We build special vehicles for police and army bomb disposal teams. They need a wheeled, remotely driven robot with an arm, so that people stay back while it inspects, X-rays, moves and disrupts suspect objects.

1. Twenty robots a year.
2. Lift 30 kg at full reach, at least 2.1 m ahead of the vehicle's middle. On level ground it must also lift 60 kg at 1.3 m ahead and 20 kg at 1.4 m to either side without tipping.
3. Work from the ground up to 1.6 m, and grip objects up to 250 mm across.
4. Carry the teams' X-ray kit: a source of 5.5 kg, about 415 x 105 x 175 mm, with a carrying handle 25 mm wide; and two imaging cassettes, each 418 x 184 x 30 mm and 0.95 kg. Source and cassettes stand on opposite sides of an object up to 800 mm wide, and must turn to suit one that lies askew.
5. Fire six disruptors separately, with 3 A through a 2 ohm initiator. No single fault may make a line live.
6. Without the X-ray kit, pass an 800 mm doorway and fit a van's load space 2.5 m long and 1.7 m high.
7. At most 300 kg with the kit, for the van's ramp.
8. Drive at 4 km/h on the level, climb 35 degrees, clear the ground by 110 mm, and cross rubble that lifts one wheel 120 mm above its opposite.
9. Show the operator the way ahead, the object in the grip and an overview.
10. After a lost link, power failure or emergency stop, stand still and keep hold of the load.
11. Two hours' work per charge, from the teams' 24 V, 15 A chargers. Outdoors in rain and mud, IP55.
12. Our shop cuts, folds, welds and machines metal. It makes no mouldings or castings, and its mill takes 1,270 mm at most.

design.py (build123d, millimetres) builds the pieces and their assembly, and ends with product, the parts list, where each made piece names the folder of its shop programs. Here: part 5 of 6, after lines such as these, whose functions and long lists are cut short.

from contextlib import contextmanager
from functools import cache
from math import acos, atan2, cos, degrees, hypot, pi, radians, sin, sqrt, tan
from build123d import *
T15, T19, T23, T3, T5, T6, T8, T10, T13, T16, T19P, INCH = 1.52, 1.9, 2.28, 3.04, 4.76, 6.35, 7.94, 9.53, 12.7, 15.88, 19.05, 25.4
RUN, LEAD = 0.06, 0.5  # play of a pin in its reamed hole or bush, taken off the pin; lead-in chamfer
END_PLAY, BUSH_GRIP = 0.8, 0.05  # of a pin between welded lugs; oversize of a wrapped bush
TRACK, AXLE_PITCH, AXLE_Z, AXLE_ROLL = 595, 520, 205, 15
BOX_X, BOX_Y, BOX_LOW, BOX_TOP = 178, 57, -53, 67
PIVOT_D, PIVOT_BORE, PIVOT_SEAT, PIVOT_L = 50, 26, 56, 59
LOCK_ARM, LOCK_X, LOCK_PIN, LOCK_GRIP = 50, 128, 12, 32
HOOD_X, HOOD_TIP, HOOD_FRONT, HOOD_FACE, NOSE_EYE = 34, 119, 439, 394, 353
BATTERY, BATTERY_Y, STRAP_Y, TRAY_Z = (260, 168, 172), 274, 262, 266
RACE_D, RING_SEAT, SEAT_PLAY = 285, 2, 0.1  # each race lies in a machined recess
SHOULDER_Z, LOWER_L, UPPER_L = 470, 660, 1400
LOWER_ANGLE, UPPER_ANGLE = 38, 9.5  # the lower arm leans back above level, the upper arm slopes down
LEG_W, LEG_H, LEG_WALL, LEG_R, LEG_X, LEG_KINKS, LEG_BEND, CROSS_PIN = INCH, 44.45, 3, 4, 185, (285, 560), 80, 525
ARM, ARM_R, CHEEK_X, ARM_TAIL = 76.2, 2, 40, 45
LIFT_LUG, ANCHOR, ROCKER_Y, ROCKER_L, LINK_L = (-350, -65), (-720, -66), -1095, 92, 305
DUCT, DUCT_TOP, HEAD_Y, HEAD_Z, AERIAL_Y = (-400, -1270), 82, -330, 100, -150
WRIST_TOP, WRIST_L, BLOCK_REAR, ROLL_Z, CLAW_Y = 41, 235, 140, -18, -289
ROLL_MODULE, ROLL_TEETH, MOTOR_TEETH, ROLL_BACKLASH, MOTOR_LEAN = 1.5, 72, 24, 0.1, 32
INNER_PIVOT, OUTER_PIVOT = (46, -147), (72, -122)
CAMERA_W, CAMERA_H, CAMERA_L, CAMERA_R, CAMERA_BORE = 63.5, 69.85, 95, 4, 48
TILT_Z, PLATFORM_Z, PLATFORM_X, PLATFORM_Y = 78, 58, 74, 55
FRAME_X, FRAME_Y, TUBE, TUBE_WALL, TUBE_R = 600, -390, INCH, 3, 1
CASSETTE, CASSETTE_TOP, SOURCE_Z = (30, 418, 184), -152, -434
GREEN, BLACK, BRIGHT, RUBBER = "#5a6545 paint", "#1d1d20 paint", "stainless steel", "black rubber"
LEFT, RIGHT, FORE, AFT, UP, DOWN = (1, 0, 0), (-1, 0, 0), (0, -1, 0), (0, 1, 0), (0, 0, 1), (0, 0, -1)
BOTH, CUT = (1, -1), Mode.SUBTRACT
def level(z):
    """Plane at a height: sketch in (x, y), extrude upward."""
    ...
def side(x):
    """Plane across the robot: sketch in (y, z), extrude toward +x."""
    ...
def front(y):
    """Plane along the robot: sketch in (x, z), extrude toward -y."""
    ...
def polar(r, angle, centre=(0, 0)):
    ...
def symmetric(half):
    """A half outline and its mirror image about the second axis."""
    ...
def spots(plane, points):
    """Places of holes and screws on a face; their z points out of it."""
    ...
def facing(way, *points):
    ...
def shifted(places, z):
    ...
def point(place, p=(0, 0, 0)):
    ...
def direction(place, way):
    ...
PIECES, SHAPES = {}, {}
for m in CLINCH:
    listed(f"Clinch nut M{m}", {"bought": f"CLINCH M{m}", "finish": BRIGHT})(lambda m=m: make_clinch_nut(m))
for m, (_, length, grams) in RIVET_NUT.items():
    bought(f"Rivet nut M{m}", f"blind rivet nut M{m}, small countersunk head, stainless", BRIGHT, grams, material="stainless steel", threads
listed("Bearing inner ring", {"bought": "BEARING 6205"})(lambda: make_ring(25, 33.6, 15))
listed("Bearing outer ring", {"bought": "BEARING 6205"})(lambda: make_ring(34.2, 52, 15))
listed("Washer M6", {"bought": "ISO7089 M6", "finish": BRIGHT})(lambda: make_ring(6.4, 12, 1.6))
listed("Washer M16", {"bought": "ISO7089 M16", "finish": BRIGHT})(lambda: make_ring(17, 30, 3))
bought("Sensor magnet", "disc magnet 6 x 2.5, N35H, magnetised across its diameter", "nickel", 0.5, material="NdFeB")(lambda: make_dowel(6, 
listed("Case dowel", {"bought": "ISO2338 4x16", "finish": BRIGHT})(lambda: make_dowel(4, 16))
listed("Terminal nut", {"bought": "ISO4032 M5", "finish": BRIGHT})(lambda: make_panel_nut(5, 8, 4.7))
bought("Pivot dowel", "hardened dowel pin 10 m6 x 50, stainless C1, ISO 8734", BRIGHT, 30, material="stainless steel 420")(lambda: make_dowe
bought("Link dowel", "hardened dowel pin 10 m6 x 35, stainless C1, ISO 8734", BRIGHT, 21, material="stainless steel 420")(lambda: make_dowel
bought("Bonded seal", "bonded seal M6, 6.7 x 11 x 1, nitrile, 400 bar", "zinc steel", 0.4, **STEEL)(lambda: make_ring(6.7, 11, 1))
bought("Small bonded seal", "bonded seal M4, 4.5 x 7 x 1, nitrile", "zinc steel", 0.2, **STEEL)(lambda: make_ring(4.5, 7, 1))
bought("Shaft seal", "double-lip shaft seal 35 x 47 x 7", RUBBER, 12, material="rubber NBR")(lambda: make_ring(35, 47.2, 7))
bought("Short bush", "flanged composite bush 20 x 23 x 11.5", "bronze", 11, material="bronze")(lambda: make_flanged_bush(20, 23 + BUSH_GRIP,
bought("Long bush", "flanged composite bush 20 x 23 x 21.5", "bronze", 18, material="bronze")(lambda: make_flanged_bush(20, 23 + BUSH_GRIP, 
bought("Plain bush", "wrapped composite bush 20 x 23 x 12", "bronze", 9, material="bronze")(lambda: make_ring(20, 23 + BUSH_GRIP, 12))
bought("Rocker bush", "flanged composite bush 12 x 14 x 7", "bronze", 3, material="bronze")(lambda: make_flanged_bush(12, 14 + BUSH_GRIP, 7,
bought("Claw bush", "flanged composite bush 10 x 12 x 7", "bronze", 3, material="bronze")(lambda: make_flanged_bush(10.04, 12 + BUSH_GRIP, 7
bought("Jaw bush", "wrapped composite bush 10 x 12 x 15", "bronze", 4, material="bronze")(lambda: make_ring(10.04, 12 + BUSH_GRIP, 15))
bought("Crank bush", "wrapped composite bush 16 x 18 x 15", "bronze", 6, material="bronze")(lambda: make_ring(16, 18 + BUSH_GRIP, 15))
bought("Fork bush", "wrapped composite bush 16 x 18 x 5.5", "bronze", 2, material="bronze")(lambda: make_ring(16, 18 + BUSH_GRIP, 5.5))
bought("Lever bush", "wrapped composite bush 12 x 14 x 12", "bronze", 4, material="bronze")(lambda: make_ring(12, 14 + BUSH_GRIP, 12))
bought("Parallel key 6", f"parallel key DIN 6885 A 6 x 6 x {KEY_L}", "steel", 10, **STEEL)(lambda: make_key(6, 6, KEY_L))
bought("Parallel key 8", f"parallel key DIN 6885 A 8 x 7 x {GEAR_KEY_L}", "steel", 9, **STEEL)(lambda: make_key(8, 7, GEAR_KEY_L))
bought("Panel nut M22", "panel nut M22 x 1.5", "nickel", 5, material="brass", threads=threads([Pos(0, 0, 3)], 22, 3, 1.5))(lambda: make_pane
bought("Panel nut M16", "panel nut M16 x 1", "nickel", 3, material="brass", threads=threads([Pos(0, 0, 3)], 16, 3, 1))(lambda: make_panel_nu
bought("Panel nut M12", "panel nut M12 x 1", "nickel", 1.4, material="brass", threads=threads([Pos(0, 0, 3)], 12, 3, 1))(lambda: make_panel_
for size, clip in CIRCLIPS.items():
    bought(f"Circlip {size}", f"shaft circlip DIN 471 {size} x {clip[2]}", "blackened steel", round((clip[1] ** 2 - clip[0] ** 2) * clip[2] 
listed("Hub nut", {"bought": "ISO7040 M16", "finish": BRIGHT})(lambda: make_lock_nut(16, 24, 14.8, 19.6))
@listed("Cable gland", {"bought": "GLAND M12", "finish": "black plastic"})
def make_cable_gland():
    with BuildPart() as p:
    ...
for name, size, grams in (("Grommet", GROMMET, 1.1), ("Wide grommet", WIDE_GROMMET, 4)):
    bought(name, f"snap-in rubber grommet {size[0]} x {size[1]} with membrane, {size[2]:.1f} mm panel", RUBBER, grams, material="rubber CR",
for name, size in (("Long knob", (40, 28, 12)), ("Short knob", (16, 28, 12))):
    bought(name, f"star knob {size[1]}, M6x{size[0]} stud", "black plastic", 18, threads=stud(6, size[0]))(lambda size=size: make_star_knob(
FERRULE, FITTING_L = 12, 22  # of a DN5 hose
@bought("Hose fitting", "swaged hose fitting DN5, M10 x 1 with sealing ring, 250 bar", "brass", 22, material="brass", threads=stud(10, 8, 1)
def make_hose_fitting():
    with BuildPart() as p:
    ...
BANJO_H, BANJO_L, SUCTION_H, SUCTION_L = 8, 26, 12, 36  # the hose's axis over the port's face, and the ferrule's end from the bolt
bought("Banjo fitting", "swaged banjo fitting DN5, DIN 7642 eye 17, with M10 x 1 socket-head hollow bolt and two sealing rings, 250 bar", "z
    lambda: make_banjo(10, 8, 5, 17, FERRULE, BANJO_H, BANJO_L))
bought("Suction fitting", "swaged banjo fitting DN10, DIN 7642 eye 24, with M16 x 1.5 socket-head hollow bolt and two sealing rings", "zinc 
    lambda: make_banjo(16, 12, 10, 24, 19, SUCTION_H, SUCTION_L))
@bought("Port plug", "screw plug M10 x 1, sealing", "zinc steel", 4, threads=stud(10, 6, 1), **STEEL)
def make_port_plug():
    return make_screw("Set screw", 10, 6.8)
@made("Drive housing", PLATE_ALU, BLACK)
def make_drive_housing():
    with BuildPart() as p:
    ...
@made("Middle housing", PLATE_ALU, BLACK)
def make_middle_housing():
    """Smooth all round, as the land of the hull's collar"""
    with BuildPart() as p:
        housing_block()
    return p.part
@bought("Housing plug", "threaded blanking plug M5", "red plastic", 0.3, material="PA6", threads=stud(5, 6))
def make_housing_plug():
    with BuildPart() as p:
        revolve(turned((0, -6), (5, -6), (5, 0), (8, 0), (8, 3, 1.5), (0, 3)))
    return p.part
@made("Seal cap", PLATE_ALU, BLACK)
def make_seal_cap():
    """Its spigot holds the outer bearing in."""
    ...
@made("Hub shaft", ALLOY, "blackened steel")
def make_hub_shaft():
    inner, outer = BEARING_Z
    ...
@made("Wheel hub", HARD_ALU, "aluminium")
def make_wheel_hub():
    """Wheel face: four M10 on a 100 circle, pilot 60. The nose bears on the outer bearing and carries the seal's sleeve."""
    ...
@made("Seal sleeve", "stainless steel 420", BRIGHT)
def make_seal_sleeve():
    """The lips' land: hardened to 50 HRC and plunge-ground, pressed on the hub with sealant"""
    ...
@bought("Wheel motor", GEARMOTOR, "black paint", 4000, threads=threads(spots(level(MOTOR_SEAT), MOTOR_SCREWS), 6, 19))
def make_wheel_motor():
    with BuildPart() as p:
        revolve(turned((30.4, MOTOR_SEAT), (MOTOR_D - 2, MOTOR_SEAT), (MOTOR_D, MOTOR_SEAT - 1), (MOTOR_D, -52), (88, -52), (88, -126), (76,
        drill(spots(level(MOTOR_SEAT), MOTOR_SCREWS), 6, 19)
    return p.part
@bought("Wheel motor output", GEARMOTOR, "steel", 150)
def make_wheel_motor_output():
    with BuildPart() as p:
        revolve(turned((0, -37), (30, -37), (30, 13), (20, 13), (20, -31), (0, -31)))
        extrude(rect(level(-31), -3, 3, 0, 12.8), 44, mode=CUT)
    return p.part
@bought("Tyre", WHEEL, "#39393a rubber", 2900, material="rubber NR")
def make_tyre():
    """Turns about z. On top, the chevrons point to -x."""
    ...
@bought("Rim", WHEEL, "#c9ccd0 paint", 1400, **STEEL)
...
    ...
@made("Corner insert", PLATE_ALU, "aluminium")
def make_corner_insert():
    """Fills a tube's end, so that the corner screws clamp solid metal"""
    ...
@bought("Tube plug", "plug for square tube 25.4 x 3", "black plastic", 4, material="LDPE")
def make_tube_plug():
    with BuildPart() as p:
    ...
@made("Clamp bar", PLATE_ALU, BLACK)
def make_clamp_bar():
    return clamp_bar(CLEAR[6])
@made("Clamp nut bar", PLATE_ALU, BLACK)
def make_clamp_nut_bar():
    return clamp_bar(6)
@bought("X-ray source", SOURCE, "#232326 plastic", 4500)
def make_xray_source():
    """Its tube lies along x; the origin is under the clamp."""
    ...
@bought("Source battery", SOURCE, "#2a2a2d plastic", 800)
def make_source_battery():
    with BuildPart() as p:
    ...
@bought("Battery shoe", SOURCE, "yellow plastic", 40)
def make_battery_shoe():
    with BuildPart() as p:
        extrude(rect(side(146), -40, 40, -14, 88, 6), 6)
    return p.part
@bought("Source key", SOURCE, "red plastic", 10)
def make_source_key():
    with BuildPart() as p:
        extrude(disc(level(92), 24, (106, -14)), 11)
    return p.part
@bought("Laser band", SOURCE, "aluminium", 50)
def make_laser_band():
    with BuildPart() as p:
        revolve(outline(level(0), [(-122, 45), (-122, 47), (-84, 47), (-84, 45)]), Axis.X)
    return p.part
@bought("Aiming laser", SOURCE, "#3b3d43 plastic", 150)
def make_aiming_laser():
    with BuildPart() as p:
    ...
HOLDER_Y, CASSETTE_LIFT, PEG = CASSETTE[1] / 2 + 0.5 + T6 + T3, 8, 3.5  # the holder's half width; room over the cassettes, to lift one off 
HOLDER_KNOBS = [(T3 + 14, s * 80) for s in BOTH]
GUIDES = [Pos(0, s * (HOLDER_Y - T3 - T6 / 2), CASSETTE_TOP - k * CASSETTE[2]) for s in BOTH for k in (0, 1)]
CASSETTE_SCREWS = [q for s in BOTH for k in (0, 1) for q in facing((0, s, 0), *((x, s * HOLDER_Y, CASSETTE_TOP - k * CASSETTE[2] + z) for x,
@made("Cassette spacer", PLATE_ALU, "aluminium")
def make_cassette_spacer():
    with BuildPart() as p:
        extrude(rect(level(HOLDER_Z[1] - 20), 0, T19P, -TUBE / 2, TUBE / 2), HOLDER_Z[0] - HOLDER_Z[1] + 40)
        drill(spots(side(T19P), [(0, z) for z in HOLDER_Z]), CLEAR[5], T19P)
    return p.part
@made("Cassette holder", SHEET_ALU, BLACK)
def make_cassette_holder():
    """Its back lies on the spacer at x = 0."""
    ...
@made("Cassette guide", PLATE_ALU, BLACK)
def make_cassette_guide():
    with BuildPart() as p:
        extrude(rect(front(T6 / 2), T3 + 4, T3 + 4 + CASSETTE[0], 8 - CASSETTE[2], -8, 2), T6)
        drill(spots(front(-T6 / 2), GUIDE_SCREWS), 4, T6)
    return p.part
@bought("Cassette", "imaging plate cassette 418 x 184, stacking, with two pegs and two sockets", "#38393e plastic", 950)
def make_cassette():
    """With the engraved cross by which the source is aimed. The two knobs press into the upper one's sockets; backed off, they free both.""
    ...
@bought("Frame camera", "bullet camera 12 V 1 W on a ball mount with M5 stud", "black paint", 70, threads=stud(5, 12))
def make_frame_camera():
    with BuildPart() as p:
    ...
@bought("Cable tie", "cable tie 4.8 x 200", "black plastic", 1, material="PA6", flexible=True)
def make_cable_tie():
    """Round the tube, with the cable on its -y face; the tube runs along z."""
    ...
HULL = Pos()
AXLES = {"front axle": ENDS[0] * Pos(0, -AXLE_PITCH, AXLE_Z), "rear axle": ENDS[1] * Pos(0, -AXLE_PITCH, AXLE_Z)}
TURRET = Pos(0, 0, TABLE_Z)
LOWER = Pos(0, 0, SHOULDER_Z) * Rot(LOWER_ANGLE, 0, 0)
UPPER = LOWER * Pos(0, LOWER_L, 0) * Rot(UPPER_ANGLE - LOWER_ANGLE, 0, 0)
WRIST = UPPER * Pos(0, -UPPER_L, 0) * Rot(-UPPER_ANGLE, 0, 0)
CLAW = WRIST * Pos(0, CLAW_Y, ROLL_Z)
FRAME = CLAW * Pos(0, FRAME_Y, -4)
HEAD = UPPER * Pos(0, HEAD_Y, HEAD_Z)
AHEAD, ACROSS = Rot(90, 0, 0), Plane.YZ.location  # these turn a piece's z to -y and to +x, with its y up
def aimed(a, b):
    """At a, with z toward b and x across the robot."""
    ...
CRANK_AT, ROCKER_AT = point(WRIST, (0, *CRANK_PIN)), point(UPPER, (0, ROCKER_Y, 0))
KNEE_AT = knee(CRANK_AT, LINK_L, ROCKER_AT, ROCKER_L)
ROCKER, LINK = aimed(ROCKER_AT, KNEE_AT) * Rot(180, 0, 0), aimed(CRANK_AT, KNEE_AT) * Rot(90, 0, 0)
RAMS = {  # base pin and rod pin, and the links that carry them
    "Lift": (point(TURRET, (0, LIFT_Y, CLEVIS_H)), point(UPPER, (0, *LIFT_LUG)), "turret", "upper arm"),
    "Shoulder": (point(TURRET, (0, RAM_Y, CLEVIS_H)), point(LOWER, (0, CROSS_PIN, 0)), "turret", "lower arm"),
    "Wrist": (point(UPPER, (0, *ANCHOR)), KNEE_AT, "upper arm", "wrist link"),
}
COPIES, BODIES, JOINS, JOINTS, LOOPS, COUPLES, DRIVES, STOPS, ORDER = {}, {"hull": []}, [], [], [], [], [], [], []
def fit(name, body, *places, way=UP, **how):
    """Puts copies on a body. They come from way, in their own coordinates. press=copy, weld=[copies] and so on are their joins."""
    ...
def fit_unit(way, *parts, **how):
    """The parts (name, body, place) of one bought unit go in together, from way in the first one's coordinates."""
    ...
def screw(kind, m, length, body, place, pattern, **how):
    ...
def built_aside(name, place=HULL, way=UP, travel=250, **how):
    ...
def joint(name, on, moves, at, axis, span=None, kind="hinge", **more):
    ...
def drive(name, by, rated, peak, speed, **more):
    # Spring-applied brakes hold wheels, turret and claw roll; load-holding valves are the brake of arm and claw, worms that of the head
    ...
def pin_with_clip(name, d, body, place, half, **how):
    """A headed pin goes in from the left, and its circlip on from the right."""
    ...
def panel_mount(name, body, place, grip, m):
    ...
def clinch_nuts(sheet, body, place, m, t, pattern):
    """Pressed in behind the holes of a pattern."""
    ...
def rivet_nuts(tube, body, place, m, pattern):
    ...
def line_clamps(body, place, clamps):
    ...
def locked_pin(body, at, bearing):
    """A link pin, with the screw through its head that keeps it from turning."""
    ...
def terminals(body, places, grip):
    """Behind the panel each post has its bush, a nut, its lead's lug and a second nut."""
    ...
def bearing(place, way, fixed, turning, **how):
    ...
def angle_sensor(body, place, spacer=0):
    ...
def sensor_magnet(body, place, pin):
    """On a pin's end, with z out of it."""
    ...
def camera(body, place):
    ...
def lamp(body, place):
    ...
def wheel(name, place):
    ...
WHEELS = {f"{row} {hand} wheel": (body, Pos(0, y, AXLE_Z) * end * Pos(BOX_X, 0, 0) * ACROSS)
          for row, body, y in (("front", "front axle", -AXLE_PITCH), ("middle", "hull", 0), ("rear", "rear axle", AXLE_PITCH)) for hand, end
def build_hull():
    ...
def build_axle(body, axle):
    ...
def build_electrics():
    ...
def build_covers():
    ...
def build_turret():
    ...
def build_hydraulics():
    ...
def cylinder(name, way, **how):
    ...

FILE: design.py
def build_lower_arm():
    hands = [LOWER, LOWER * Rot(0, 180, 0)]
    ram = cylinder("Shoulder", FORE)
    pin_with_clip("Clevis pin", 20, "turret", Pos(*RAMS["Shoulder"][0]), CLEVIS_X + T13)
    with built_aside("lower arm", LOWER):
        brace = fit("Arm brace", "lower arm", LOWER)
        eyes = []
        for hand, s in zip(hands, BOTH):
            with built_aside(f"arm leg {(3 - s) // 2}", LOWER, (s, 0, 0)):
                leg = fit("Arm leg", "lower arm", hand, weld=brace)
                fit("Shoulder sleeve", "lower arm", LOWER * Pos(s * LEG_X - LEG_W / 2, 0, 0) * ACROSS, weld=leg)
                fit("Cross sleeve", "lower arm", hand * Pos(CLEVIS_X, CROSS_PIN, 0) * ACROSS, weld=leg)
                eyes.append((leg, fit("Elbow sleeve", "lower arm", hand * Pos(CHEEK_X, LOWER_L, 0) * ACROSS, weld=leg)))
        for hand, s, (leg, eye) in zip(hands, BOTH, eyes):
            rivet_nuts(leg, "lower arm", LOWER, 6, spots(level(LEG_H / 2), [(s * x, y) for x, y in PLATE_BOLTS]))
            fit("Long bush", "lower arm", hand * Pos(CHEEK_X, LOWER_L, 0) * Rot(0, -90, 0), press=eye)
        fit("Arm plate", "lower arm", LOWER)
        top = LOWER * Pos(0, 0, LEG_H / 2 + T5)
        fit("Washer M6", "lower arm", *on_each([top], spots(level(0), symmetric(PLATE_BOLTS))))
        screw("Bolt", 6, 20, "lower arm", top, spots(level(1.6), symmetric(PLATE_BOLTS)))
        fit("Junction box", "lower arm", top * Pos(*JUNCTION_AT))
        screw("Button screw", 4, 35, "lower arm", top, spots(level(30), JUNCTION_SCREWS))
        screw("Button screw", 4, 6, "lower arm", top, spots(level(0), SPARE_SCREWS))
        fit("Whip bracket", "lower arm", LOWER)
        screw("Button screw", 4, 8, "lower arm", top, spots(level(T3), WHIP_SCREWS))
        panel_mount("Whip aerial", "lower arm", LOWER * WHIP * Pos(0, 0, T3), T3, 12)
        line_clamps("lower arm", LOWER, [PLATE_CLAMP])
    fit("Shoulder shim", "turret", *(LOWER * Pos(s * (LEG_W / 2 + 0.1 + SHOULDER_SHIM / 2) - LEG_X - SHOULDER_SHIM / 2, 0, 0) * ACROSS for s in BOTH), way=AFT, travel=50)
    left, right = (LOWER * end * Pos(LUG_IN - T13, 0, 0) * ACROSS for end in ENDS)
    fit("Shoulder pin", "lower arm", left)
    with built_aside("shoulder pin", right):
        sensor_magnet("lower arm", right * Rot(180, 0, 0), fit("Shoulder pin", "lower arm", right))
    screw("Bolt", 6, 20, "lower arm", LOWER, spots(level(29.5 - DIMPLE), [(s * LEG_X, 0) for s in BOTH]))
    angle_sensor("turret", TURRET * Pos(T13 - LUG_IN, 0, SHOULDER_H) * ACROSS)
    pin_with_clip("Cross pin", 20, "lower arm", LOWER * Pos(0, CROSS_PIN, 0), CROSS_X)
    screw("Set screw", 6, 6, "lower arm", LOWER, [Pos(CLEVIS_X + 14, CROSS_PIN, 16 - RUN / 2)])
    joint("shoulder", "turret", "lower arm", point(LOWER), LEFT, [-20, 90], after={"elbow": 50})
    drive("shoulder", ram, 1300, 1550, 10)

def build_upper_arm():
    body = "upper arm"
    ram = cylinder("Lift", FORE)
    pin_with_clip("Clevis pin", 20, "turret", Pos(*RAMS["Lift"][0]) * Rot(0, 0, 180), CLEVIS_X + T13)
    fit("Hose fitting", "lift barrel", *on_each([aimed(*RAMS["Lift"][:2])], LIFT_PORTS))
    with built_aside(body, UPPER):
        tube = fit("Upper arm", body, UPPER)
        tail = fit("Arm tail", body, UPPER, way=AFT, weld=tube)
        fit("Elbow hub", body, UPPER * Pos(-HALF, 0, 0) * ACROSS, weld=tail)
        hub = fit("Wrist hub", body, UPPER * Pos(-HALF, -UPPER_L, 0) * ACROSS, weld=tube)
        fit("Arm cap", body, UPPER, way=AFT, weld=tail)
        for name, (y, _), x in (("Lift lug", LIFT_LUG, CLEVIS_X), ("Anchor lug", ANCHOR, SMALL_X)):
            fit(name, body, *(UPPER * Pos(u, y, -HALF) * Rot(180, 0, 0) for u in (x, -x - T13)), weld=tube)
        fit("Duct rail", body, *(UPPER * Pos(s * (RAIL_X - T6 / 2), 0, 0) for s in BOTH), weld=tube)
        fit("Duct end", body, UPPER, weld=tube)
        for name, y, holder in (("Long bush", -UPPER_L, hub), ("Rocker bush", ROCKER_Y, tube)):
            fit(name, body, *(UPPER * Pos(s * HALF, y, 0) * Rot(0, s * 90, 0) for s in BOTH), press=holder)
        with built_aside("rocker", ROCKER, DOWN, 130):
            rocker = fit("Rocker", "rocker", ROCKER)
            fit("Fork bush", "rocker", *(ROCKER * Pos(s * (SMALL_X + 0.2), 0, -ROCKER_L) * Rot(0, s * 90, 0) for s in BOTH), press=rocker)
        shaft = pin_with_clip("Rocker shaft", 12, "rocker", ROCKER, HALF + 1)
        screw("Set screw", 6, 12, "rocker", ROCKER, facing(DOWN, (0, 0, RUN / 2 - 18)), travel=100)
        sensor_magnet("rocker", ROCKER * Pos(-HALF - 4.6 - END_PLAY, 0, 0) * Rot(0, -90, 0), shaft)
        angle_sensor(body, UPPER * Pos(-HALF, ROCKER_Y, 0) * Rot(0, 0, 180) * ACROSS, HOLDER_H)
        for name, socket in zip(("Large socket", "Plugged socket"), spots(front(DUCT[1] - 0.3 - T3), DUCT_END_SOCKETS)):
            panel_mount(name, body, UPPER * socket, T3, 16)
        screw("Button screw", 3, 6, body, UPPER, spots(side(HALF), ACCESSORY_SCREWS))
        rivet_nuts(tube, body, UPPER, 8, spots(side(HALF), STUBS))
        rivet_nuts(tail, body, UPPER, 10, spots(level(HALF), [(0, AERIAL_Y)]))
        fit("Tool stub", body, *on_each([UPPER], spots(side(HALF), STUBS)))
        screw("Bolt", 8, 60, body, UPPER, spots(side(HALF + 44), STUBS))
    pin = pin_with_clip("Elbow pin", 20, body, UPPER, CHEEK_X + LEG_W)
    screw("Set screw", 8, 8, body, UPPER, [Pos(0, 0, 18 - RUN / 2)], travel=40)
    sensor_magnet(body, UPPER * Pos(-CHEEK_X - LEG_W - 3.8 - END_PLAY, 0, 0) * Rot(0, -90, 0), pin)
    angle_sensor("lower arm", LOWER * Pos(-CHEEK_X - LEG_W, LOWER_L, 0) * Rot(0, 0, 180) * ACROSS, HOLDER_H)
    pin_with_clip("Clevis pin", 20, body, Pos(*RAMS["Lift"][1]), CLEVIS_X + T13)
    # The lift cylinder stands on the turret, so this range shifts with the shoulder: it ends at 102 with the shoulder at 90
    joint("elbow", "lower arm", body, point(UPPER), RIGHT, [-1, 57])
    drive("elbow", ram, 2000, 2400, 10, **{"with": "shoulder"})
    fit("Terminal strip", body, strip := UPPER * Pos(0, STRIP_Y, HALF))
    screw("Button screw", 3, 14, body, strip, spots(level(9), STRIP_SCREWS))
    fit("Arm controller", body, UPPER * Pos(0, ARM_UNIT_Y, HALF) * Rot(0, 0, 90))
    screw("Button screw", 4, 8, body, UPPER, spots(level(HALF + UNIT_FOOT), ARM_UNIT_SCREWS))
    fit("Trigger relay", body, relay := UPPER * Pos(*RELAY_AT, HALF))
    screw("Button screw", 3, 8, body, relay, spots(level(3), RELAY_SCREWS))
    fit("Cable clamp", body, clip := UPPER * Pos(*CLIP_AT, HALF))
    screw("Button screw", 4, 8, body, clip, spots(level(3), [(CLIP_SCREW, 0)]))
    with built_aside("cable duct", UPPER):
        duct = fit("Cable duct", body, UPPER)
        fit("Grommet", body, *on_each([UPPER], DUCT_WAY), snap=duct)
        for name, (place, *_) in DUCT_PLATES.items():
            fit(name, body, UPPER * place)
        for socket in shifted(DUCT_SOCKETS, DUCT_PLATE_T):
            panel_mount("Small socket", body, UPPER * socket, DUCT_PLATE_T + T23, 12)
        for row in DUCT_POSTS:
            terminals(body, on_each([UPPER], shifted(row, DUCT_PLATE_T)), DUCT_PLATE_T + T23)
    screw("Button screw", 4, 8, body, UPPER, rail_screws(DUCT_SCREWS))
    fit("Mast aerial", body, UPPER * Pos(0, AERIAL_Y, HALF))


def pan_tilt(name, on, place, under, tilt_range):
    pan, tilt, axis = f"{name} pan", f"{name} tilt", place * Pos(0, 0, TILT_Z)
    base, body, shaft = fit_unit(UP, ("Pan-tilt base", on, place), ("Pan-tilt body", pan, place), ("Pan-tilt shaft", tilt, axis))
    screw("Button screw", 6, 12, on, place, shifted(BASE_HOLES, under))
    with built_aside(f"{name} platform", axis):
        fit("Platform", tilt, axis)
        camera(tilt, axis * Pos(*HEAD_CAMERA, PLATFORM_Z + CAMERA_H / 2) * AHEAD)
        lamp(tilt, axis * Pos(*HEAD_LAMP, PLATFORM_Z + LAMP_FOOT) * AHEAD)
        screw("Button screw", 5, 8, tilt, axis, facing(DOWN, *((x, y, PLATFORM_Z - T3) for x, y in PLATFORM_HOLES)))
    screw("Button screw", 5, 10, tilt, axis, shifted(EAR_SCREWS, T3))
    joint(pan, on, pan, point(place), direction(place, UP), [-175, 175])
    joint(tilt, pan, tilt, point(axis), RIGHT, tilt_range)
    drive(pan, [base, body], 5, 8, 28)
    drive(tilt, [body, shaft], 8, 12, 8)


def build_heads():
    with built_aside("head", HEAD):
        fit("Head stand", "upper arm", UPPER)
        pan_tilt("head", "upper arm", HEAD, T23, [-90, 30])
        for socket in TOOL_SOCKETS:
            panel_mount("Tool socket", "upper arm", UPPER * socket, T23, 12)
    screw("Button screw", 4, 8, "upper arm", UPPER, rail_screws(STAND_SCREWS))


def build_wrist():
    body, axis = "wrist", WRIST * Pos(0, 0, ROLL_Z) * AHEAD
    motor_at = WRIST * Pos(ROLL_MOTOR_AT[0], -WRIST_L, ROLL_MOTOR_AT[1]) * AHEAD
    mesh = MOTOR_LEAN + 90 + 180 / MOTOR_TEETH + (180 - MOTOR_LEAN) % (360 / ROLL_TEETH) * -ROLL_TEETH / MOTOR_TEETH
    with built_aside(body, WRIST, FORE):
        block = fit("Bearing block", body, WRIST)
        bearing(axis * Pos(0, 0, -ROLL_BEARINGS[0]), UP, body, "claw")
        fit("Bearing spacer", body, axis * Pos(0, 0, 15.05 - ROLL_BEARINGS[0]))
        fit("Inner spacer", "claw", axis * Pos(0, 0, 15 - ROLL_BEARINGS[0]))
        bearing(axis * Pos(0, 0, -ROLL_BEARINGS[1]), UP, body, "claw")
        with built_aside("gear case", axis):
            case = fit("Gear case", body, WRIST)
            fit("Short bush", body, motor_at * Pos(0, 0, CASE_FLOOR), press=case)
            fit("Case dowel", body, *on_each([WRIST], spots(front(LID_Y + 8), CASE_DOWELS)), press=case)
        screw("Countersunk screw", 6, 25, body, WRIST, spots(front(-WRIST_L - CASE_FLOOR), CASE_SCREWS))
        motor = fit_unit(DOWN, ("Roll motor", body, motor_at), ("Roll motor shaft", "roll pinion", motor_at * Rot(0, 0, mesh)))
        screw("Countersunk screw", 4, 20, body, WRIST, spots(front(-WRIST_L - CASE_FLOOR), ROLL_MOTOR_SCREWS))
        pinion = fit("Roll pinion", "roll pinion", motor_at * Pos(0, 0, -GEAR_Y - WRIST_L) * Rot(0, 0, mesh))
        with built_aside("spindle", axis):
            spindle = fit("Claw spindle", "claw", axis)
            with built_aside("gear case lid", axis, DOWN):
                lid = fit("Gear case lid", body, WRIST)
                fit("Shaft seal", body, axis * Pos(0, 0, LID_T - SEAL_RECESS[1] - LID_Y), press=lid)
                fit("Short bush", body, motor_at * Pos(0, 0, CASE_H) * Rot(180, 0, 0), press=lid)
            fit("Parallel key 8", "claw", *(axis * end * Pos(0, GEAR_KEY_FLOOR, GEAR_KEY_START) for end in ENDS), way=AFT, press=spindle)
            gear = fit("Roll gear", "claw", axis * Pos(0, 0, -GEAR_Y) * Rot(0, 0, 90), way=DOWN, travel=150)
            fit("Gear spacer", "claw", axis * Pos(0, 0, 15 - ROLL_BEARINGS[1]), way=DOWN, travel=120)
        screw("Countersunk screw", 4, 20, body, WRIST, spots(front(LID_Y - LID_T), CASE_LID_SCREWS))
        pancake = axis * Pos(0, 0, LID_T - LID_Y)
        fit_unit(UP, ("Roll slip ring", body, pancake), ("Roll slip ring rotor", "claw", pancake))
        screw("Countersunk screw", 3, 16, body, pancake, spots(level(PANCAKE_T), PANCAKE_SCREWS))
        fit("Spindle nut", "claw", axis * Pos(0, 0, -ROLL_BEARINGS[0]) * Rot(180, 0, 0), travel=30)
        sensor = axis * Pos(0, 0, BLOCK_REAR) * Rot(0, 180, 0)
        _, ring = fit_unit(UP, ("Roll sensor", body, sensor), ("Roll sensor ring", "claw", sensor))
        JOINS.append([ring, spindle, "glue"])
        screw("Button screw", 3, 8, body, sensor, spots(level(3), ROLL_SENSOR_SCREWS))
        union = axis * Pos(0, 0, SPINDLE_END - UNION_SEAL) * Rot(0, 180, 0)
        fit("Union seal", "claw", union * Pos(0, 0, -UNION_SEAL))
        fit_unit(UP, ("Union rotor", "claw", union), ("Union housing", body, union))
        screw("Cap screw", 5, 25, body, union, [Pos(0, UNION_SCREW[1] - ROLL_Z, 6.2)])
        fit("Transfer tube", "claw", axis * Pos(0, 0, TUBE_ENDS[0]))
        fit("Left cheek", body, WRIST, way=LEFT)
        fit("Right cheek", body, WRIST, way=RIGHT)
        screw("Countersunk screw", 6, 20, body, WRIST, cheek_screws(BLOCK_SCREWS, CHEEK_X + T10))
        with built_aside("wrist crank", WRIST, DOWN, 140):
            crank = fit("Wrist crank", body, WRIST)
            fit("Crank bush", body, *(WRIST * Pos(s * (CRANK_X - 15.5), *CRANK_PIN) * Rot(0, s * 90, 0) for s in BOTH), press=crank)
        screw("Countersunk screw", 10, 25, body, WRIST, cheek_screws(CRANK_SCREWS, CHEEK_X + T10))
        top = level(WRIST_TOP + T6)
        with built_aside("wrist top", WRIST):
            fit("Wide grommet", body, WRIST * WRIST_WAY, snap=fit("Wrist top", body, WRIST))
        screw("Countersunk screw", 6, 16, body, WRIST, spots(top, TOP_SCREWS))
        lamp(body, WRIST * Pos(*WRIST_LAMP, WRIST_TOP - LAMP_FOOT) * AHEAD * Rot(0, 0, 180))
        screw("Countersunk screw", 5, 12, body, WRIST, spots(top, [(WRIST_LAMP[0], WRIST_LAMP[1] + y) for y in LAMP_FEET]))
        camera(body, WRIST * Pos(*WRIST_CAMERA, WRIST_TOP + T6 + CAMERA_H / 2) * AHEAD)
        screw("Cap screw", 5, 12, body, WRIST, facing(DOWN, *((WRIST_CAMERA[0], WRIST_CAMERA[1] + y, WRIST_TOP) for y in CAMERA_FEET)))
    pin_with_clip("Wrist pin", 20, body, WRIST, CHEEK_X + T10)
    screw("Set screw", 5, 10, body, WRIST, [Pos(s * (CHEEK_X + T10 / 2), 0, 20 - RUN / 2) for s in BOTH], travel=40)
    ram = cylinder("Wrist", FORE)
    locked_pin("upper arm", UPPER * Pos(0, *ANCHOR), LOCK_BEARINGS["anchor"])
    with built_aside("wrist link", LINK, DOWN, 90):
        tie = LINK * Pos(-LINK_X, *LINK_TIE) * ACROSS
        fit("Link spacer", "wrist link", tie)
        for x, way in ((LINK_X, LEFT), (-LINK_X - T6, RIGHT)):
            fit("Wrist link", "wrist link", LINK * Pos(x, 0, 0), way=way)
        screw("Button screw", 6, 16, "wrist link", LINK, cheek_screws([LINK_TIE], LINK_X + T6))
    for y, pin in ((0, "crank"), (LINK_L, "knee")):
        locked_pin("wrist link", LINK * Pos(0, y, 0), LOCK_BEARINGS[pin])
    # The range's lower end needs the elbow raised: with the arm stowed, the claw meets the ground there
    joint("wrist", "upper arm", body, point(WRIST), RIGHT, [-80 - UPPER_ANGLE, 40 - UPPER_ANGLE])
    joint("rocker", "upper arm", "rocker", ROCKER_AT, LEFT)
    joint("wrist link", "rocker", "wrist link", KNEE_AT, LEFT)
    LOOPS.append({"between": ["wrist link", body], "at": CRANK_AT, "axis": LEFT})
    drive("wrist", ram, 300, 330, 15)
    joint("claw roll", body, "claw", point(CLAW), FORE)  # endless: oil passes by the union, current by the slip ring. With the X-ray frame on, the controller keeps it clear of ground and robot by the roll sensor
    joint("roll pinion", body, "roll pinion", point(motor_at), FORE)
    COUPLES.append({"follows": "roll pinion", "drive": "claw roll", "ratio": -ROLL_TEETH / MOTOR_TEETH, "between": [pinion, gear]})
    drive("claw roll", motor, 70, 100, 40)


def build_finger(hand, place):
    """Two pairs of links and a jaw; the dowels are pressed into the links and turn in bushes."""
    jaw, pairs = f"{hand} jaw", (("Crank link", f"{hand} crank", INNER_PIVOT), ("Guide link", f"{hand} guide", OUTER_PIVOT))
    z, dowels = LINK_Z - T8 / 2, {}
    with built_aside(f"{hand} finger", place, LEFT):
        copy = fit("Jaw", jaw, place)
        fit("Jaw bush", jaw, *on_each([place], spots(level(-7.5), JAW_PINS)), press=copy)
        fit("Jaw pad", jaw, place, way=RIGHT, glue=copy)
        for name, body, pivot in pairs:
            at = place * Pos(*pivot)
            with built_aside(f"{body} link", place, DOWN):
                link = fit(name, body, at * Pos(0, 0, -z))
                dowels = [fit("Pivot dowel", body, at * Pos(0, 0, -25), press=link)]
                dowels += [fit("Link dowel", body, at * Pos(*q, -17.5), press=link) for q in (JAW_TIP, CRANK_END)[:1 + (name == "Crank link")]]
            fit(name, body, at * Pos(0, 0, z), press=dowels)
            joint(body, "claw", body, point(at), direction(place, UP))
    joint(jaw, f"{hand} crank", jaw, point(place, (*JAW_PINS[0], 0)), direction(place, UP))
    LOOPS.append({"between": [jaw, f"{hand} guide"], "at": point(place, (*JAW_PINS[1], 0)), "axis": UP})
    LOOPS.append({"between": ["claw rod", f"{hand} crank"], "type": "slot", "along": LEFT, "at": point(place, (INNER_PIVOT[0] + CRANK_END[0], SLOT_Y, 0)), "axis": UP})


def build_claw():
    body, faces = "claw", [CLAW, CLAW * Rot(0, 180, 0)]
    fit("Claw body", body, CLAW, way=FORE)
    screw("Cap screw", 6, 35, body, CLAW, spots(front(-INCH), FLANGE_SCREWS))
    ram = fit_unit(UP, ("Claw cylinder barrel", body, CLAW * Pos(0, -INCH, 0) * AHEAD), ("Claw cylinder rod", "claw rod", CLAW * Pos(0, ROD_END, 0) * AHEAD))
    fit("Crosshead", "claw rod", CLAW, way=FORE)
    for hand, place in zip(("left", "right"), faces):
        build_finger(hand, place)
    for hand, place in zip(("upper", "lower"), faces):
        with built_aside(f"{hand} claw plate", place):
            plate = fit("Claw plate", body, place * Pos(0, 0, CLAW_Z))
            fit("Claw bush", body, *on_each([place], facing(DOWN, *((x, y, CLAW_Z) for x, y in symmetric([INNER_PIVOT, OUTER_PIVOT])))), press=plate)
        screw("Cap screw", 6, 20, body, place, spots(level(CLAW_Z + T6), CLAW_SCREWS))
    joint("claw", body, "claw rod", point(CLAW, (0, ROD_END, 0)), FORE, [-SQUEEZE, round(JAW_STROKE, 1)], "slide")
    drive("claw", ram, 7800, 7800, 10)


def build_frame():
    body, legs = "claw", [FRAME * Pos(s * FRAME_X, 0, 0) for s in BOTH]
    fit("Frame mount", body, CLAW)
    screw("Cap screw", 6, 25, body, CLAW, spots(level(CLAW_Z + 2 * T6), TOOL_SCREWS))
    bar = fit("Crossbar", body, FRAME, way=FORE)
    screw("Cap screw", 6, 10, body, FRAME, spots(front(TUBE / 2 - TUBE_WALL), MOUNT_SCREWS), travel=45)
    rivet_nuts(bar, body, FRAME, 5, facing(DOWN, (SPOTTER_X, 0, 0)))
    tubes = []
    for name, leg, end in zip(("Source leg", "Cassette leg"), legs, ENDS):
        fit("Corner insert", body, leg * end * Pos(CORNER_SCREWS[2][0], 0, TUBE / 2) * Rot(0, 90, 0), travel=60)
        for s in BOTH:
            fit("Corner plate", body, leg * end * Pos(0, s * (TUBE + T3) / 2, 0), way=(0, s, 0))
        holes = lambda pattern: [q for s in BOTH for q in facing((0, s, 0), *((x, s * (TUBE / 2 + T3), z) for x, z in pattern))]
        screw("Cap screw", 5, 14, body, leg * end, holes(CORNER_SCREWS[2:]))
        tubes.append(fit(name, body, leg, way=DOWN))
        fit("Corner insert", body, leg * Pos(0, 0, TUBE / 2), travel=60)
        screw("Cap screw", 5, 14, body, leg * end, holes(CORNER_SCREWS[:2]))
        fit("Tube plug", body, leg * Pos(0, 0, TUBE), press=tubes[-1])
    fit("Frame camera", body, FRAME * Pos(SPOTTER_X, 0, 0) * Rot(180, 0, 0))
    source = legs[0] * Pos(0, 0, SOURCE_Z)
    fit("Clamp nut bar", body, legs[0] * Pos(0, TUBE / 2, 0), way=AFT)
    fit("Clamp bar", body, legs[0] * Pos(0, -TUBE / 2 - T6, 0), way=FORE)
    fit("Long knob", body, *on_each([legs[0]], spots(front(-TUBE / 2 - T6), [(0, z) for z in KNOB_Z])))
    fit_unit(DOWN, *((part, body, source) for part in ("X-ray source", "Source battery", "Battery shoe", "Source key", "Laser band", "Aiming laser")))
    screw("Button screw", 6, 40, body, legs[0], spots(front(-TUBE / 2 - T6), [(0, HOOK_Z)]))
    holder = legs[1] * Pos(TUBE / 2 + T19P, 0, 0)
    rivet_nuts(tubes[1], body, legs[1], 5, spots(side(TUBE / 2), [(0, z) for z in HOLDER_Z]))
    fit("Cassette spacer", body, holder * Pos(-T19P, 0, 0), way=LEFT)
    with built_aside("cassette holder", holder, LEFT, 40):
        clinch_nuts(fit("Cassette holder", body, holder), body, holder, 6, T3, spots(level(CASSETTE_TOP + CASSETTE_LIFT + T3), HOLDER_KNOBS))
        fit("Cassette guide", body, *on_each([holder], GUIDES), way=LEFT)
        screw("Button screw", 4, 8, body, holder, CASSETTE_SCREWS)
    screw("Button screw", 5, 35, body, holder, spots(side(T3), [(0, z) for z in HOLDER_Z]), path=[(72, 0, 0), (0, -400, 0)])
    for k in (1, 0):
        fit("Cassette", body, holder * Pos(0, 0, CASSETTE_TOP - k * CASSETTE[2]), path=[(0, 0, PEG - 0.3), (45, 0, 0)])
    fit("Short knob", body, *on_each([holder], spots(level(CASSETTE_TOP + 16 - PEG), HOLDER_KNOBS)))
    fit("Cable tie", body, *(FRAME * Pos(x, 0, TUBE / 2) * Rot(0, 90, 0) for x in TIES), tie=bar, in_place="tied")
    fit("Cable tie", body, *(legs[0] * Pos(0, 0, z) * Rot(0, 0, 90) for z in LEG_TIES), tie=tubes[0], in_place="tied")


def build_robot():
    build_hull()
    for body, axle in AXLES.items():
        build_axle(body, axle)
    build_electrics()
    build_covers()
    build_turret()
    build_lower_arm()
    build_upper_arm()
    build_hydraulics()
    line_clamps("upper arm", UPPER, ARM_CLAMPS)  # with the hoses, once the valve block has gone down past the arm
    build_heads()
    build_wrist()
    build_claw()
    tyres = [wheel(name, place) for name, (_, place) in WHEELS.items()]
    build_frame()
    return tyres

def copies(name):
    return [place * SHAPES[name]() for place in COPIES[name]]


# ---------------------------------------------------------------- cables and hoses

# Supply rails
#   24 V battery, 300 A: two 12 V 60 Ah batteries in series, 50 mm2, from the fuse on the plus post through the isolator to the contactor.
#   24 V switched, a breaker each: three motor controllers (70 A, 16 mm2), power pack (100 A, 25 mm2), auxiliary and arm controllers
#   (20 A, 2.5 mm2), and the firing supply (7.5 A, 1.5 mm2).
#   24 V logic, 15 A breaker fed ahead of the contactor: both node boards, tilt sensor, converter, and the arm's cameras; it stays on after a stop.
#   12 V, 10 A: converter to radio and nose camera.
#   Charging, 30 A fuse on the plus post, 6 mm2: from the socket on the tail cover, ahead of the isolator. A 24 V 15 A charger fills the closed robot in five hours.
# Loads
#   Wheel motors: one motor controller an axle. Each motor has three silicone phase cores of 6 mm2, which its controller holds to 26 A, and 52 A
#   for seconds, and a screened cable for brake, Hall sensors and encoder; they pass through the hollow axle pivots.
#   Auxiliary controller: its channels are spare, for an accessory on an axle.
#   Roll motor, its brake and encoder, roll and wrist sensors, head's pan and tilt motors, both spot lamps (12 V by pulse width), head, wrist
#   and frame cameras, tool sockets: arm controller, fed by the arm harness through slip ring and junction box.
#   Ten valve coils (by pulse width), the power pack's enable, shoulder and elbow sensors, slew potentiometer, lift pressure sensor: the turret's node board.
#   Contactor coil, sounder, driving lamps, both roll locks, arming relay: the hull's node board. The stop button lies in series with the
#   contactor's coil, so it cuts motors, pump and firing supply, and the brakes fall in; its second contact cuts the roll locks' coils, so that they lock.
#   One CAN bus runs from the hull's node board through tilt sensor, firing board, radio, controllers and slip ring to the turret's node board and the power pack.
#   Each aerial has a coaxial cable of its own to the radio, through the slip ring. The arm's cameras reach it by the harness's video core.
# X-ray trigger: a dry contact in the duct, closed by the arm controller and enabled by the source's own key. It works with the arming key out.
#   Trigger and frame camera go from the duct's two sockets through the roll slip ring, into whose rotor the kit's leads are plugged.
# Firing: seven pairs of posts
#   A pair is live only with the contactor in, the arming key turned, the arming relay closed by the hull's node board, and its own relay closed
#   by the firing board. Both relays break both poles, and at rest each pair is shorted. A 4.7 ohm resistor lets 3.5 A through a 2 ohm
#   initiator and 5 A through shorted leads; the firing supply has its own fuse and breaker, so a short doesn't stop the robot.
#   Before each arming the board tests every relay for a stuck contact, and each pair for continuity with 3.5 mA; it arms only after a pass.
# Oil, 120 bar and 8 L/min: tank, DN10 suction hose, power pack, manifold, five valves, each with two hoses to its cylinder or to the slew motor,
#   and back to the tank. The claw's two lines enter the rotary union by its check valve, and go on through the spindle's bore and the tube in it.
#   The pump runs only while a valve is open, at the sum of the flows asked for. Its bypass valve lets it start unloaded, and spills what its least
#   speed gives too much at the load's own pressure: the claw alone wastes 0.5 L/min, 25 W running free and 200 W stalled. Two relief valves keep the slew to 80 bar.

GREY, RED = "#55565c rubber", "red rubber"
MOTOR_CORES = [(4.5, GREY, 50, 7.6), (5, RED, 19, 2.6), (5, "blue rubber", -14, -2.5), (5, RUBBER, -47, -7.6)]  # diameter, colour, bearing in the pivot's bore, and height where they lie side by side


def run(d, finish, *legs):
    """A cable through legs (body, place, point, ...). A point (x, y, z, way) has its own direction."""
    stops = [(body, Vector(point(place, p[:3])), p[3:] and Vector(direction(place, p[3]))) for body, place, *points in legs for p in points]
    through = []
    for before, (body, at, way), after in zip([stops[0], *stops], stops, [*stops[1:], stops[-1]]):
        way = way or sum(((b - a).normalized() for a, b in ((before[1], at), (at, after[1])) if a != b), Vector())
        through.append([body, [round(v, 1) for v in at], [round(v, 3) for v in way.normalized()]])
    return {"d": d, "finish": finish, "through": through}


def hull_cables():
    hull = lambda *points: ("hull", HULL, *points)
    nose = lambda u, v, way: ("hull", NOSE.location, (u, v, -10.5, way))
    tail = lambda name, x, depth, way: ("hull", ENDS[1] * NOSE.location, (TAIL_PARTS[name][0] + x, TAIL_PARTS[name][1], -depth, way))
    pole, plug, ring = FLOOR_TOP + BATTERY[2] + 8, TRAY_Z + T5 + BOARD_TOP + 8, SLIP_RING_D / 2
    node = lambda x, y, way=DOWN: (BOARD_AT[0] + x, BOARD_AT[1] + y, plug, way)
    firing = lambda name, way=DOWN: (FIRING_AT[0] + FIRING_PLUGS[name][0], FIRING_AT[1] + FIRING_PLUGS[name][1], plug, way)
    stator = lambda bearing, z, way=-1: (*polar(ring, bearing), z, (*polar(way, bearing), 0))
    # Batteries to breaker panel
    yield run(13, RED, hull((-102, -326, pole, (-1, 0.5, 0.1)), (-146, -270, 328), (-150, -150, 343), (-150, 150, 343), (-146, 270, 328), (-102, 326, pole, (1, 0.5, -0.1))))
    yield run(13, RED, hull((103, 322, pole + 5, (0.7, -1, 0)), (168, 243, 321), (132, 190, 327), (78, 207, 343)), tail("Isolator", -5, 12, (-0.2, -0.7, 0.7)))
    yield run(13, RED, tail("Isolator", 7, 13, (0.6, 0.7, -0.5)), hull((20, 215, 350), (-70, 165, 345), (-110, 82, 316, FORE)))
    yield run(13, RED, hull((-81, 46, 314, LEFT), (-24, 110, 314, AFT)))
    yield run(13, RUBBER, hull((102, -326, pole, (1, 0.5, 0.1)), (146, -270, 328), (150, -150, 343), (146, 40, 345), (118, 115, 340), (59, 132, 336, RIGHT)))
    yield run(5, RED, hull((-94, 82, 296, AFT), (-59, 124, 296, LEFT)))
    # Charging socket, with slack for lifting the cover
    yield run(5, RED, hull((53, 326, pole + 3, RIGHT), (30, 305, 320), (24, 268, 319), (-4, 250, 318), (-26, 280, 320)), tail("Charging socket", -3, 12, (0, -0.6, 1)))
    yield run(5, RUBBER, tail("Charging socket", 3, 12, (0, 0.6, -1)), hull((-46, 286, 323), (-72, 250, 320), (-38, 208, 314), (-22, 154, 316, FORE)))
    # Breaker panel to the loads
    for colour, x in ((RED, 0), (RUBBER, 10)):
        yield run(8, colour, hull((x - 24, 110, 282, FORE), (x - 22, 40, 282), (x - 24, -14, 262), (x - 34, -59, 251, FORE)))
        for s in BOTH:
            yield run(8, colour, hull((s * (34 + x), 154, 308, AFT), (s * (38 + x), 185, 277), (s * (42 + x), 149, 246, FORE)))
        yield run(9, colour, hull((2 * x - 10, 110, 338, FORE), stator(104 - 2.8 * x, 338)))
    yield run(6, GREY, hull((26, 110, 322, FORE), stator(70, 322)))
    yield run(5, RUBBER, hull((59, 122, 288, LEFT), (100, 88, 284, FORE)))
    yield run(4, RUBBER, hull((46, 110, 304, FORE), (64, 44, 310), node(-33, 26)))
    yield run(5, RUBBER, hull((14, 110, 282, FORE), (18, 36, 281), (28, -16, 262), (50, -76, 252, FORE)))
    yield run(4, RUBBER, hull((43, -76, 246, AFT), (14, -30, 256), (-14, -26, 280), (-88, -22, 286, RIGHT)))
    # Bus
    yield run(3, GREY, hull(node(27, 27, UP), (134, -16, 310), (128, -66, 284, (0, -1, -0.5))))
    yield run(3, GREY, hull((95, -76, 282, RIGHT), (62, -80, 312), firing("bus")))
    yield run(3, GREY, hull(firing("bus", UP), (6, -62, 306), (-88, -52, 296, RIGHT)))
    yield run(3, GREY, hull((-88, -12, 280, LEFT), (-44, -8, 279), (-36, -24, 261), (-52, -59, 257, FORE)))
    yield run(3, GREY, hull((-66, -59, 258, AFT), (-66, 59, 258, AFT)))
    yield run(3, GREY, hull((-15, 120, 250, LEFT), (15, 120, 250, LEFT)))
    yield run(3, GREY, hull((36, 59, 256, FORE), (30, 23, 263), (50, 32, 284), (88, 52, 284, LEFT)))
    yield run(3, GREY, hull((88, 70, 288, RIGHT), (58, 54, 306), stator(40, 316)))
    # Aerials and video from the slip ring, nose camera and tether
    for k, d in enumerate((4, 4, 3)):
        yield run(d, RUBBER, hull(stator(196 + 8 * k, 334, 1), (-88 - 4 * k, -22 - 9 * k, 330), (-104 - 8 * k, -24 - 11 * k, 302, DOWN)))
    yield run(5, RUBBER, hull((0, -HOOD_FACE + CAMERA_L - 11, NOSE_EYE, AFT), (0, -260, NOSE_EYE, AFT), (-60, -170, 346), (-116, -108, 316), (-120, -62, 299, AFT)))
    yield run(5, GREY, tail("Large socket", 0, 12, (0, 0.8, -1)), hull((-76, 215, 350), (-116, 110, 346), (-124, 22, 338), (-126, -14, 302, DOWN)))
    # Firing supply, arming relay, and the arm's firing cable
    yield run(4, RED, hull((-12, 154, 338, AFT), (-12, 215, 336)), tail("Arming key", 4, 40, (0, -0.6, 1)))
    yield run(4, RED, tail("Arming key", -4, 40, (0, 0.6, -1)), hull((-13, 204, 325), (-73, 151, 329), (-69, 19, 347), (-55, -51, 327), firing("supply")))
    yield run(4, RED, hull((-104, -98, TRAY_Z + T5 + 24, UP), (-78, -92, 322), firing("resistor")))
    yield run(3, RED, hull(node(28, -26.5, UP), (101, -62, 316), (62, -65, 317), firing("arming")))
    yield run(7, RED, hull(firing("arm", UP), (6, -126, 318), (4, -80, 326), stator(-86, 326)))
    # Axles: the cables stand in a ring in each pivot, the signal cables next to the firing cable; they leave it sideways, and pass beside the battery
    through = lambda x, z: ((x, 48, z, AFT), (x, PIVOT_END + 8, z, AFT))
    beside = lambda s, z: ((s * 34, -363, AXLE_Z + z, (s, 0, 0)), (s * 118, -363, AXLE_Z + z, (s, 0, 0)), (s * 146, -335, AXLE_Z + z, AFT), (s * 146, -230, AXLE_Z + z, AFT))
    for (body, axle), end in zip(AXLES.items(), ENDS):
        for s in BOTH:
            for k, (d, colour, bearing, z) in enumerate(MOTOR_CORES):
                x, up = polar(PIVOT_BORE / 2 - 4, bearing)
                to_controller = ((-140, -192, AXLE_Z + z + 14), (-108, -149, 248 + z, (0.6, 1, 0.3))) if s < 0 else ((116, -179, AXLE_Z + z, RIGHT), (20, -181, AXLE_Z + z + 18, (-1, 0, 0.3)), (-14, -149, 248 + z, AFT))
                yield run(d, colour, (body, axle, (s * 22, -10, z, (-s, 1, 0)), (s * 8, 22, z, AFT), *through(s * x, up)), ("hull", end, *beside(s, z), *to_controller))
        to_plug = ((132, -177, 262), (84, -171, 319)) if body == "front axle" else ((-136, 176, 262), (-90, 150, 310), (-70, 30, 354), (-62, -60, 340), (-44, -122, 322))
        yield run(6, RED, (body, axle, (0, -36, BOX_TOP + POST_PLATE_T - POST_L, DOWN), (0, -12, 18), *through(0, 8)), ("hull", end, *beside(1, 14)), hull(*to_plug, firing(body)))
        to_plug = ((166, -186, 236), (140, -166, 286), (134, -120, 308), (124, -62, 310)) if body == "front axle" else ((-140, 184, 186), (-100, 166, 186), (40, 166, 190), (76, 168, 232), (104, 170, 280), (140, 130, 306), (142, 30, 316), (126, -22, 312))
        yield run(3, RUBBER, (f"{body} lock barrel", end, (LOCK_X - 46, LOCK_Y - AXLE_PITCH, AXLE_Z - LOCK_ARM + 34, (1, 0.3, 0.6))), ("hull", end, (128, -372, 186), (154, -330, 184), (163, -225, 186)),
                  hull(*to_plug, node(18.5 + 2.5 * ENDS.index(end), -26.5)))
    for s in BOTH:
        for k, (d, colour, _, z) in enumerate(MOTOR_CORES):
            yield run(d, colour, hull((s * 26, 24, AXLE_Z + z - 6, (-0.3 * s, 1, 0)), (s * 12 - 16, 76 + 2 * k, 192 + z), (s * 10 - 40, 118 + 6 * k, TRAY_Z - 32, (0, 0.3, 1))))
    # Nose: stop button, lamps, sounder and sockets
    yield run(3, RED, nose(*PANEL_HOLES[1][2][:2], (-0.6, 1, -0.8)), hull((70, -280, 338), (-10, -170, 334), (-74, -40, 346), (-100, 22, 320, AFT)))
    for s in BOTH:
        yield run(3, RUBBER, hull((s * 52, 7 - HOOD_FACE, NOSE_EYE - 14, AFT), (s * 44, -370, 341), (s * 41, -352, 334), (s * 40, -325, 322), (s * 40 + 10, -230, 324), (84 + 2 * s, -130, 326), (94 + 2 * s, -65, 315), node(-5.2 + 1.2 * s, -26.5)))
        for k, (u, v, _) in enumerate(PANEL_HOLES[s]):
            yield run(4, GREY, nose(s * u, v, (-0.3 * s, 1, -0.8)), hull((s * (76 + 6 * k), -258, 344), (s * 20 + 70 + 5 * k, -170, 338), (104 + 4 * s + 4 * k, -72, 326), node(2 + s + k, -26.5)))


def turret_cables():
    turret, lower, upper = (lambda *points, body=body, place=place: (body, place, *points) for body, place in (("turret", TURRET), ("lower arm", LOWER), ("upper arm", UPPER)))

    def riser(name, finish, *legs):
        """From the slip ring's rotor up through the seal. Whatever crosses the turret's middle stays under both cylinders."""
        x, y, d = RISERS[name]
        return run(d, finish, turret((x, y, RING_SEAT - INCH, UP), (x, y, 6, UP)), *legs)

    yield riser("plus", RED, turret((21, 19, 41), (40, 65, 58), (58, 88, 62, (1, 0.6, 0.1))))
    yield riser("minus", RUBBER, turret((2, 32, 40), (30, 78, 48), (50, 101, 56, (1, 0.5, 0.2))))
    plug, way = HOUSE_H + T5 + BOARD_TOP + 6, HOUSE_H + T5 + DRIVER_WAY_Z  # heights of the board's plugs and of the grommets behind them
    yield riser("logic", GREY, turret((-15, 3, 90), (-54, -10, 131), (-104, -26, 147), (-121, -66, way, FORE), (-121, -85, plug + 3, (0, -1, -0.3))))
    yield run(3, GREY, turret((-121, -78, way, FORE), (-104, -94, 151), (-76, -92, 153), (-61, -84, plug, DOWN)))
    yield run(3, RUBBER, turret((-58, -137.5, plug, UP), (-56, -116, 153), (-53, -72, way, AFT), (-42, -14, 131), (-22, 29, 92), (24, 56, 63), (52, 97, 76, (1, 0.6, 0.2))))
    yield run(7, RUBBER, turret((-80, -137.5, plug, (0, 0.8, 1)), (-78, -112, 151), (-77, -72, way, AFT), (-90, -1, 149), (-100, 15, 128), (-98, 8, 103), (-85.5, VALVES[-1], 94, (1, -1.4, 0))))
    for y, after in zip(VALVES, VALVES[1:]):
        yield run(3, RUBBER, turret((-85.5, y + 2, 96, (-1, 0.5, 0)), (-93, (y + after) / 2, 96, AFT), (-85.5, after - 2, 96, (1, 0.5, 0))))
    sensor = lambda x, z: ((-114 + x, -137.5, plug, UP), (-109 + x, -119, 154 + z), (-99 + x, -76, way + z, AFT), (-99 + x, -66, way + z, AFT))
    yield run(3, RUBBER, turret(*sensor(2, -2), (-92, 0, 160), (PINION_AT[0] - 6, PINION_AT[1] - 10, 168, (0.5, 1, 0))))
    yield run(3, RUBBER, turret(*sensor(-2, -2), (-138, -14, 132), (-150, 4, 90), (-149, 0, SHOULDER_H + 18, DOWN)))
    lift, ram = aimed(*RAMS["Lift"][:2]), aimed(*RAMS["Shoulder"][:2])
    yield run(3, RUBBER, turret(*sensor(-2, 2), (-118, -50, 150), (-146, -80, 140), (-146, -140, 96), (-143, -186, 90), (-118, -196, 114)),
              ("lift barrel", lift, (-50, -68, 52), (4, -74, LIFT_BLOCK, LEFT), (24, LIFT_SENSOR[0] - 7, LIFT_BLOCK, AFT)))
    # To the lower arm, behind the tank and in a free loop over its lid, long enough for the arm right forward; then round the elbow, with slack for its range
    slack = lambda x, r=40, y=50: [(x, *polar(r, a, (y, 254)), (0, *polar(1, a - 90))) for a in range(225, 45, -45)]
    yield run(3, RUBBER, turret(*sensor(2, 2), (-56, -12, 138), (-23, 19, 95), (27, 54, 69), (53, 68, 129), (48, 56, 180), *slack(47)), lower((51, 246, 75), (75, 290, 46, (1, 0.6, 0))))
    yield riser("harness", RUBBER, turret((6, 6, 49), (36, 53, 76), (55, 63, 143), (54, 54, 188), *slack(54)), lower((49, 249, 61), (75, 300, 42, (1, 0.6, 0))))
    yield riser("whip", RUBBER, turret((23, 12, 56), (37, 57, 64), (84, 58, 140), (124, 56, 184), *slack(134, 24, 24)), lower((142, 240, 52), (156, 300, 48)), ("lower arm", LOWER * WHIP, (0, 0, -9, UP)))
    yield riser("firing", RED, turret((-12, 23, 50), (33, 67, 58), (65, 63, 148), (62, 54, 188), *slack(62)), lower((40, 249, 56), (58, 339, 40), (84, 430, 52), (88, 540, 58)),
                upper((86, -26, 60), (36, -116, 70), (10, -236, 56, FORE), (4, -420, 48), (0, STRIP_Y + 47, HALF + 6, FORE)))
    yield riser("mast", RUBBER, turret((4, 18, 62), (35, 54, 69), (70, 66, 148), (63, 60, 190), *slack(68)), lower((39, 250, 49), (52, 340, 39), (78, 430, 50), (82, 540, 56)),
                upper((80, -26, 56), (44, -104, 56), (12, AERIAL_Y + 12, HALF + 7, (-1, -1, 0))))
    # Oil
    tail = lambda port: ("turret", TURRET * port, (0, BANJO_L, BANJO_H, AFT))
    yield run(15, RUBBER, ("turret", TURRET * SUCTION, (0, SUCTION_L, SUCTION_H, AFT)), turret((62, 112, 22, (1, 0.25, 0))))
    yield run(8, RUBBER, tail(INLET), turret((12, 58, 41), (53, 67, 31), (82, 86, 28, (0.6, 1, 0))))
    tip = lambda body, port, way: (body, port, (0, 0, FITTING_L, way))
    yield run(8, GREY, tip("turret", TURRET * FRONT_PORTS[2], UP), turret((-52, -200, 13), (-18, -213.5, 16, LEFT)), tip("turret", TURRET * RETURN, DOWN))
    # The lift's hoses hang in free loops, long enough for the arm right forward
    loops = (((-92, -208, 36), (-124, -204, 62), (-116, -174, 92)), ((-96, -216, 14), (-136, -224, 50), (-122, -196, 100)))
    for port, loop, end in zip(FRONT_PORTS, loops, LIFT_PORTS):
        yield run(7, GREY, tip("turret", TURRET * port, UP), turret(*loop), tip("lift barrel", lift * end, DOWN))
    lanes = [(-132, 88), (-132, 106), (-132, 79), (-132, 97), (-122, 88), (-122, 106)]  # under the valve cover, aft from the second valve on
    aft = lambda k: (tail(SIDE_PORTS[k]), turret((lanes[k][0], VALVES[1 + k // 2] + 46, lanes[k][1], (0, 1, 0.1))))
    for k, at in enumerate((50, 320)):
        yield run(7, RUBBER, *aft(k), turret((-132, 20, 85 + 18 * k), (-108 - 16 * k, 124 + 30 * k, 66 + 14 * k)), ("shoulder barrel", ram, (-76 - 34 * k, 0, at / 1.3), (-29, 0, at, LEFT)))
        yield run(7, RUBBER, tail(SIDE_PORTS[6 + k]), turret((-112, 19 - 18 * k, 84 + 20 * k), (*polar(30, 205, PINION_AT), 92 + 18 * k, (1, 0.6, 0))))
    for k in range(4):
        z = LID_Z + T10 + 6 + 7 * k
        yield run(7, RUBBER, *aft(k + 2), turret((-119, 35, 96 + 7 * k), (-100, 41, 125 + 8 * k), (-70, 19, 130 + 8 * k), (-17, 13, 65 + 8 * k), (27, 53, 39 + 8 * k), (47, 97 - 4 * k, 106 + 6 * k), (40, 66 + 3 * k, 167 + 6 * k),
                                                (41, 24, z + 3, FORE), (41, -12 - 9 * k, z, FORE), (62, -44 - 9 * k, z, (1, -0.5, 0))))
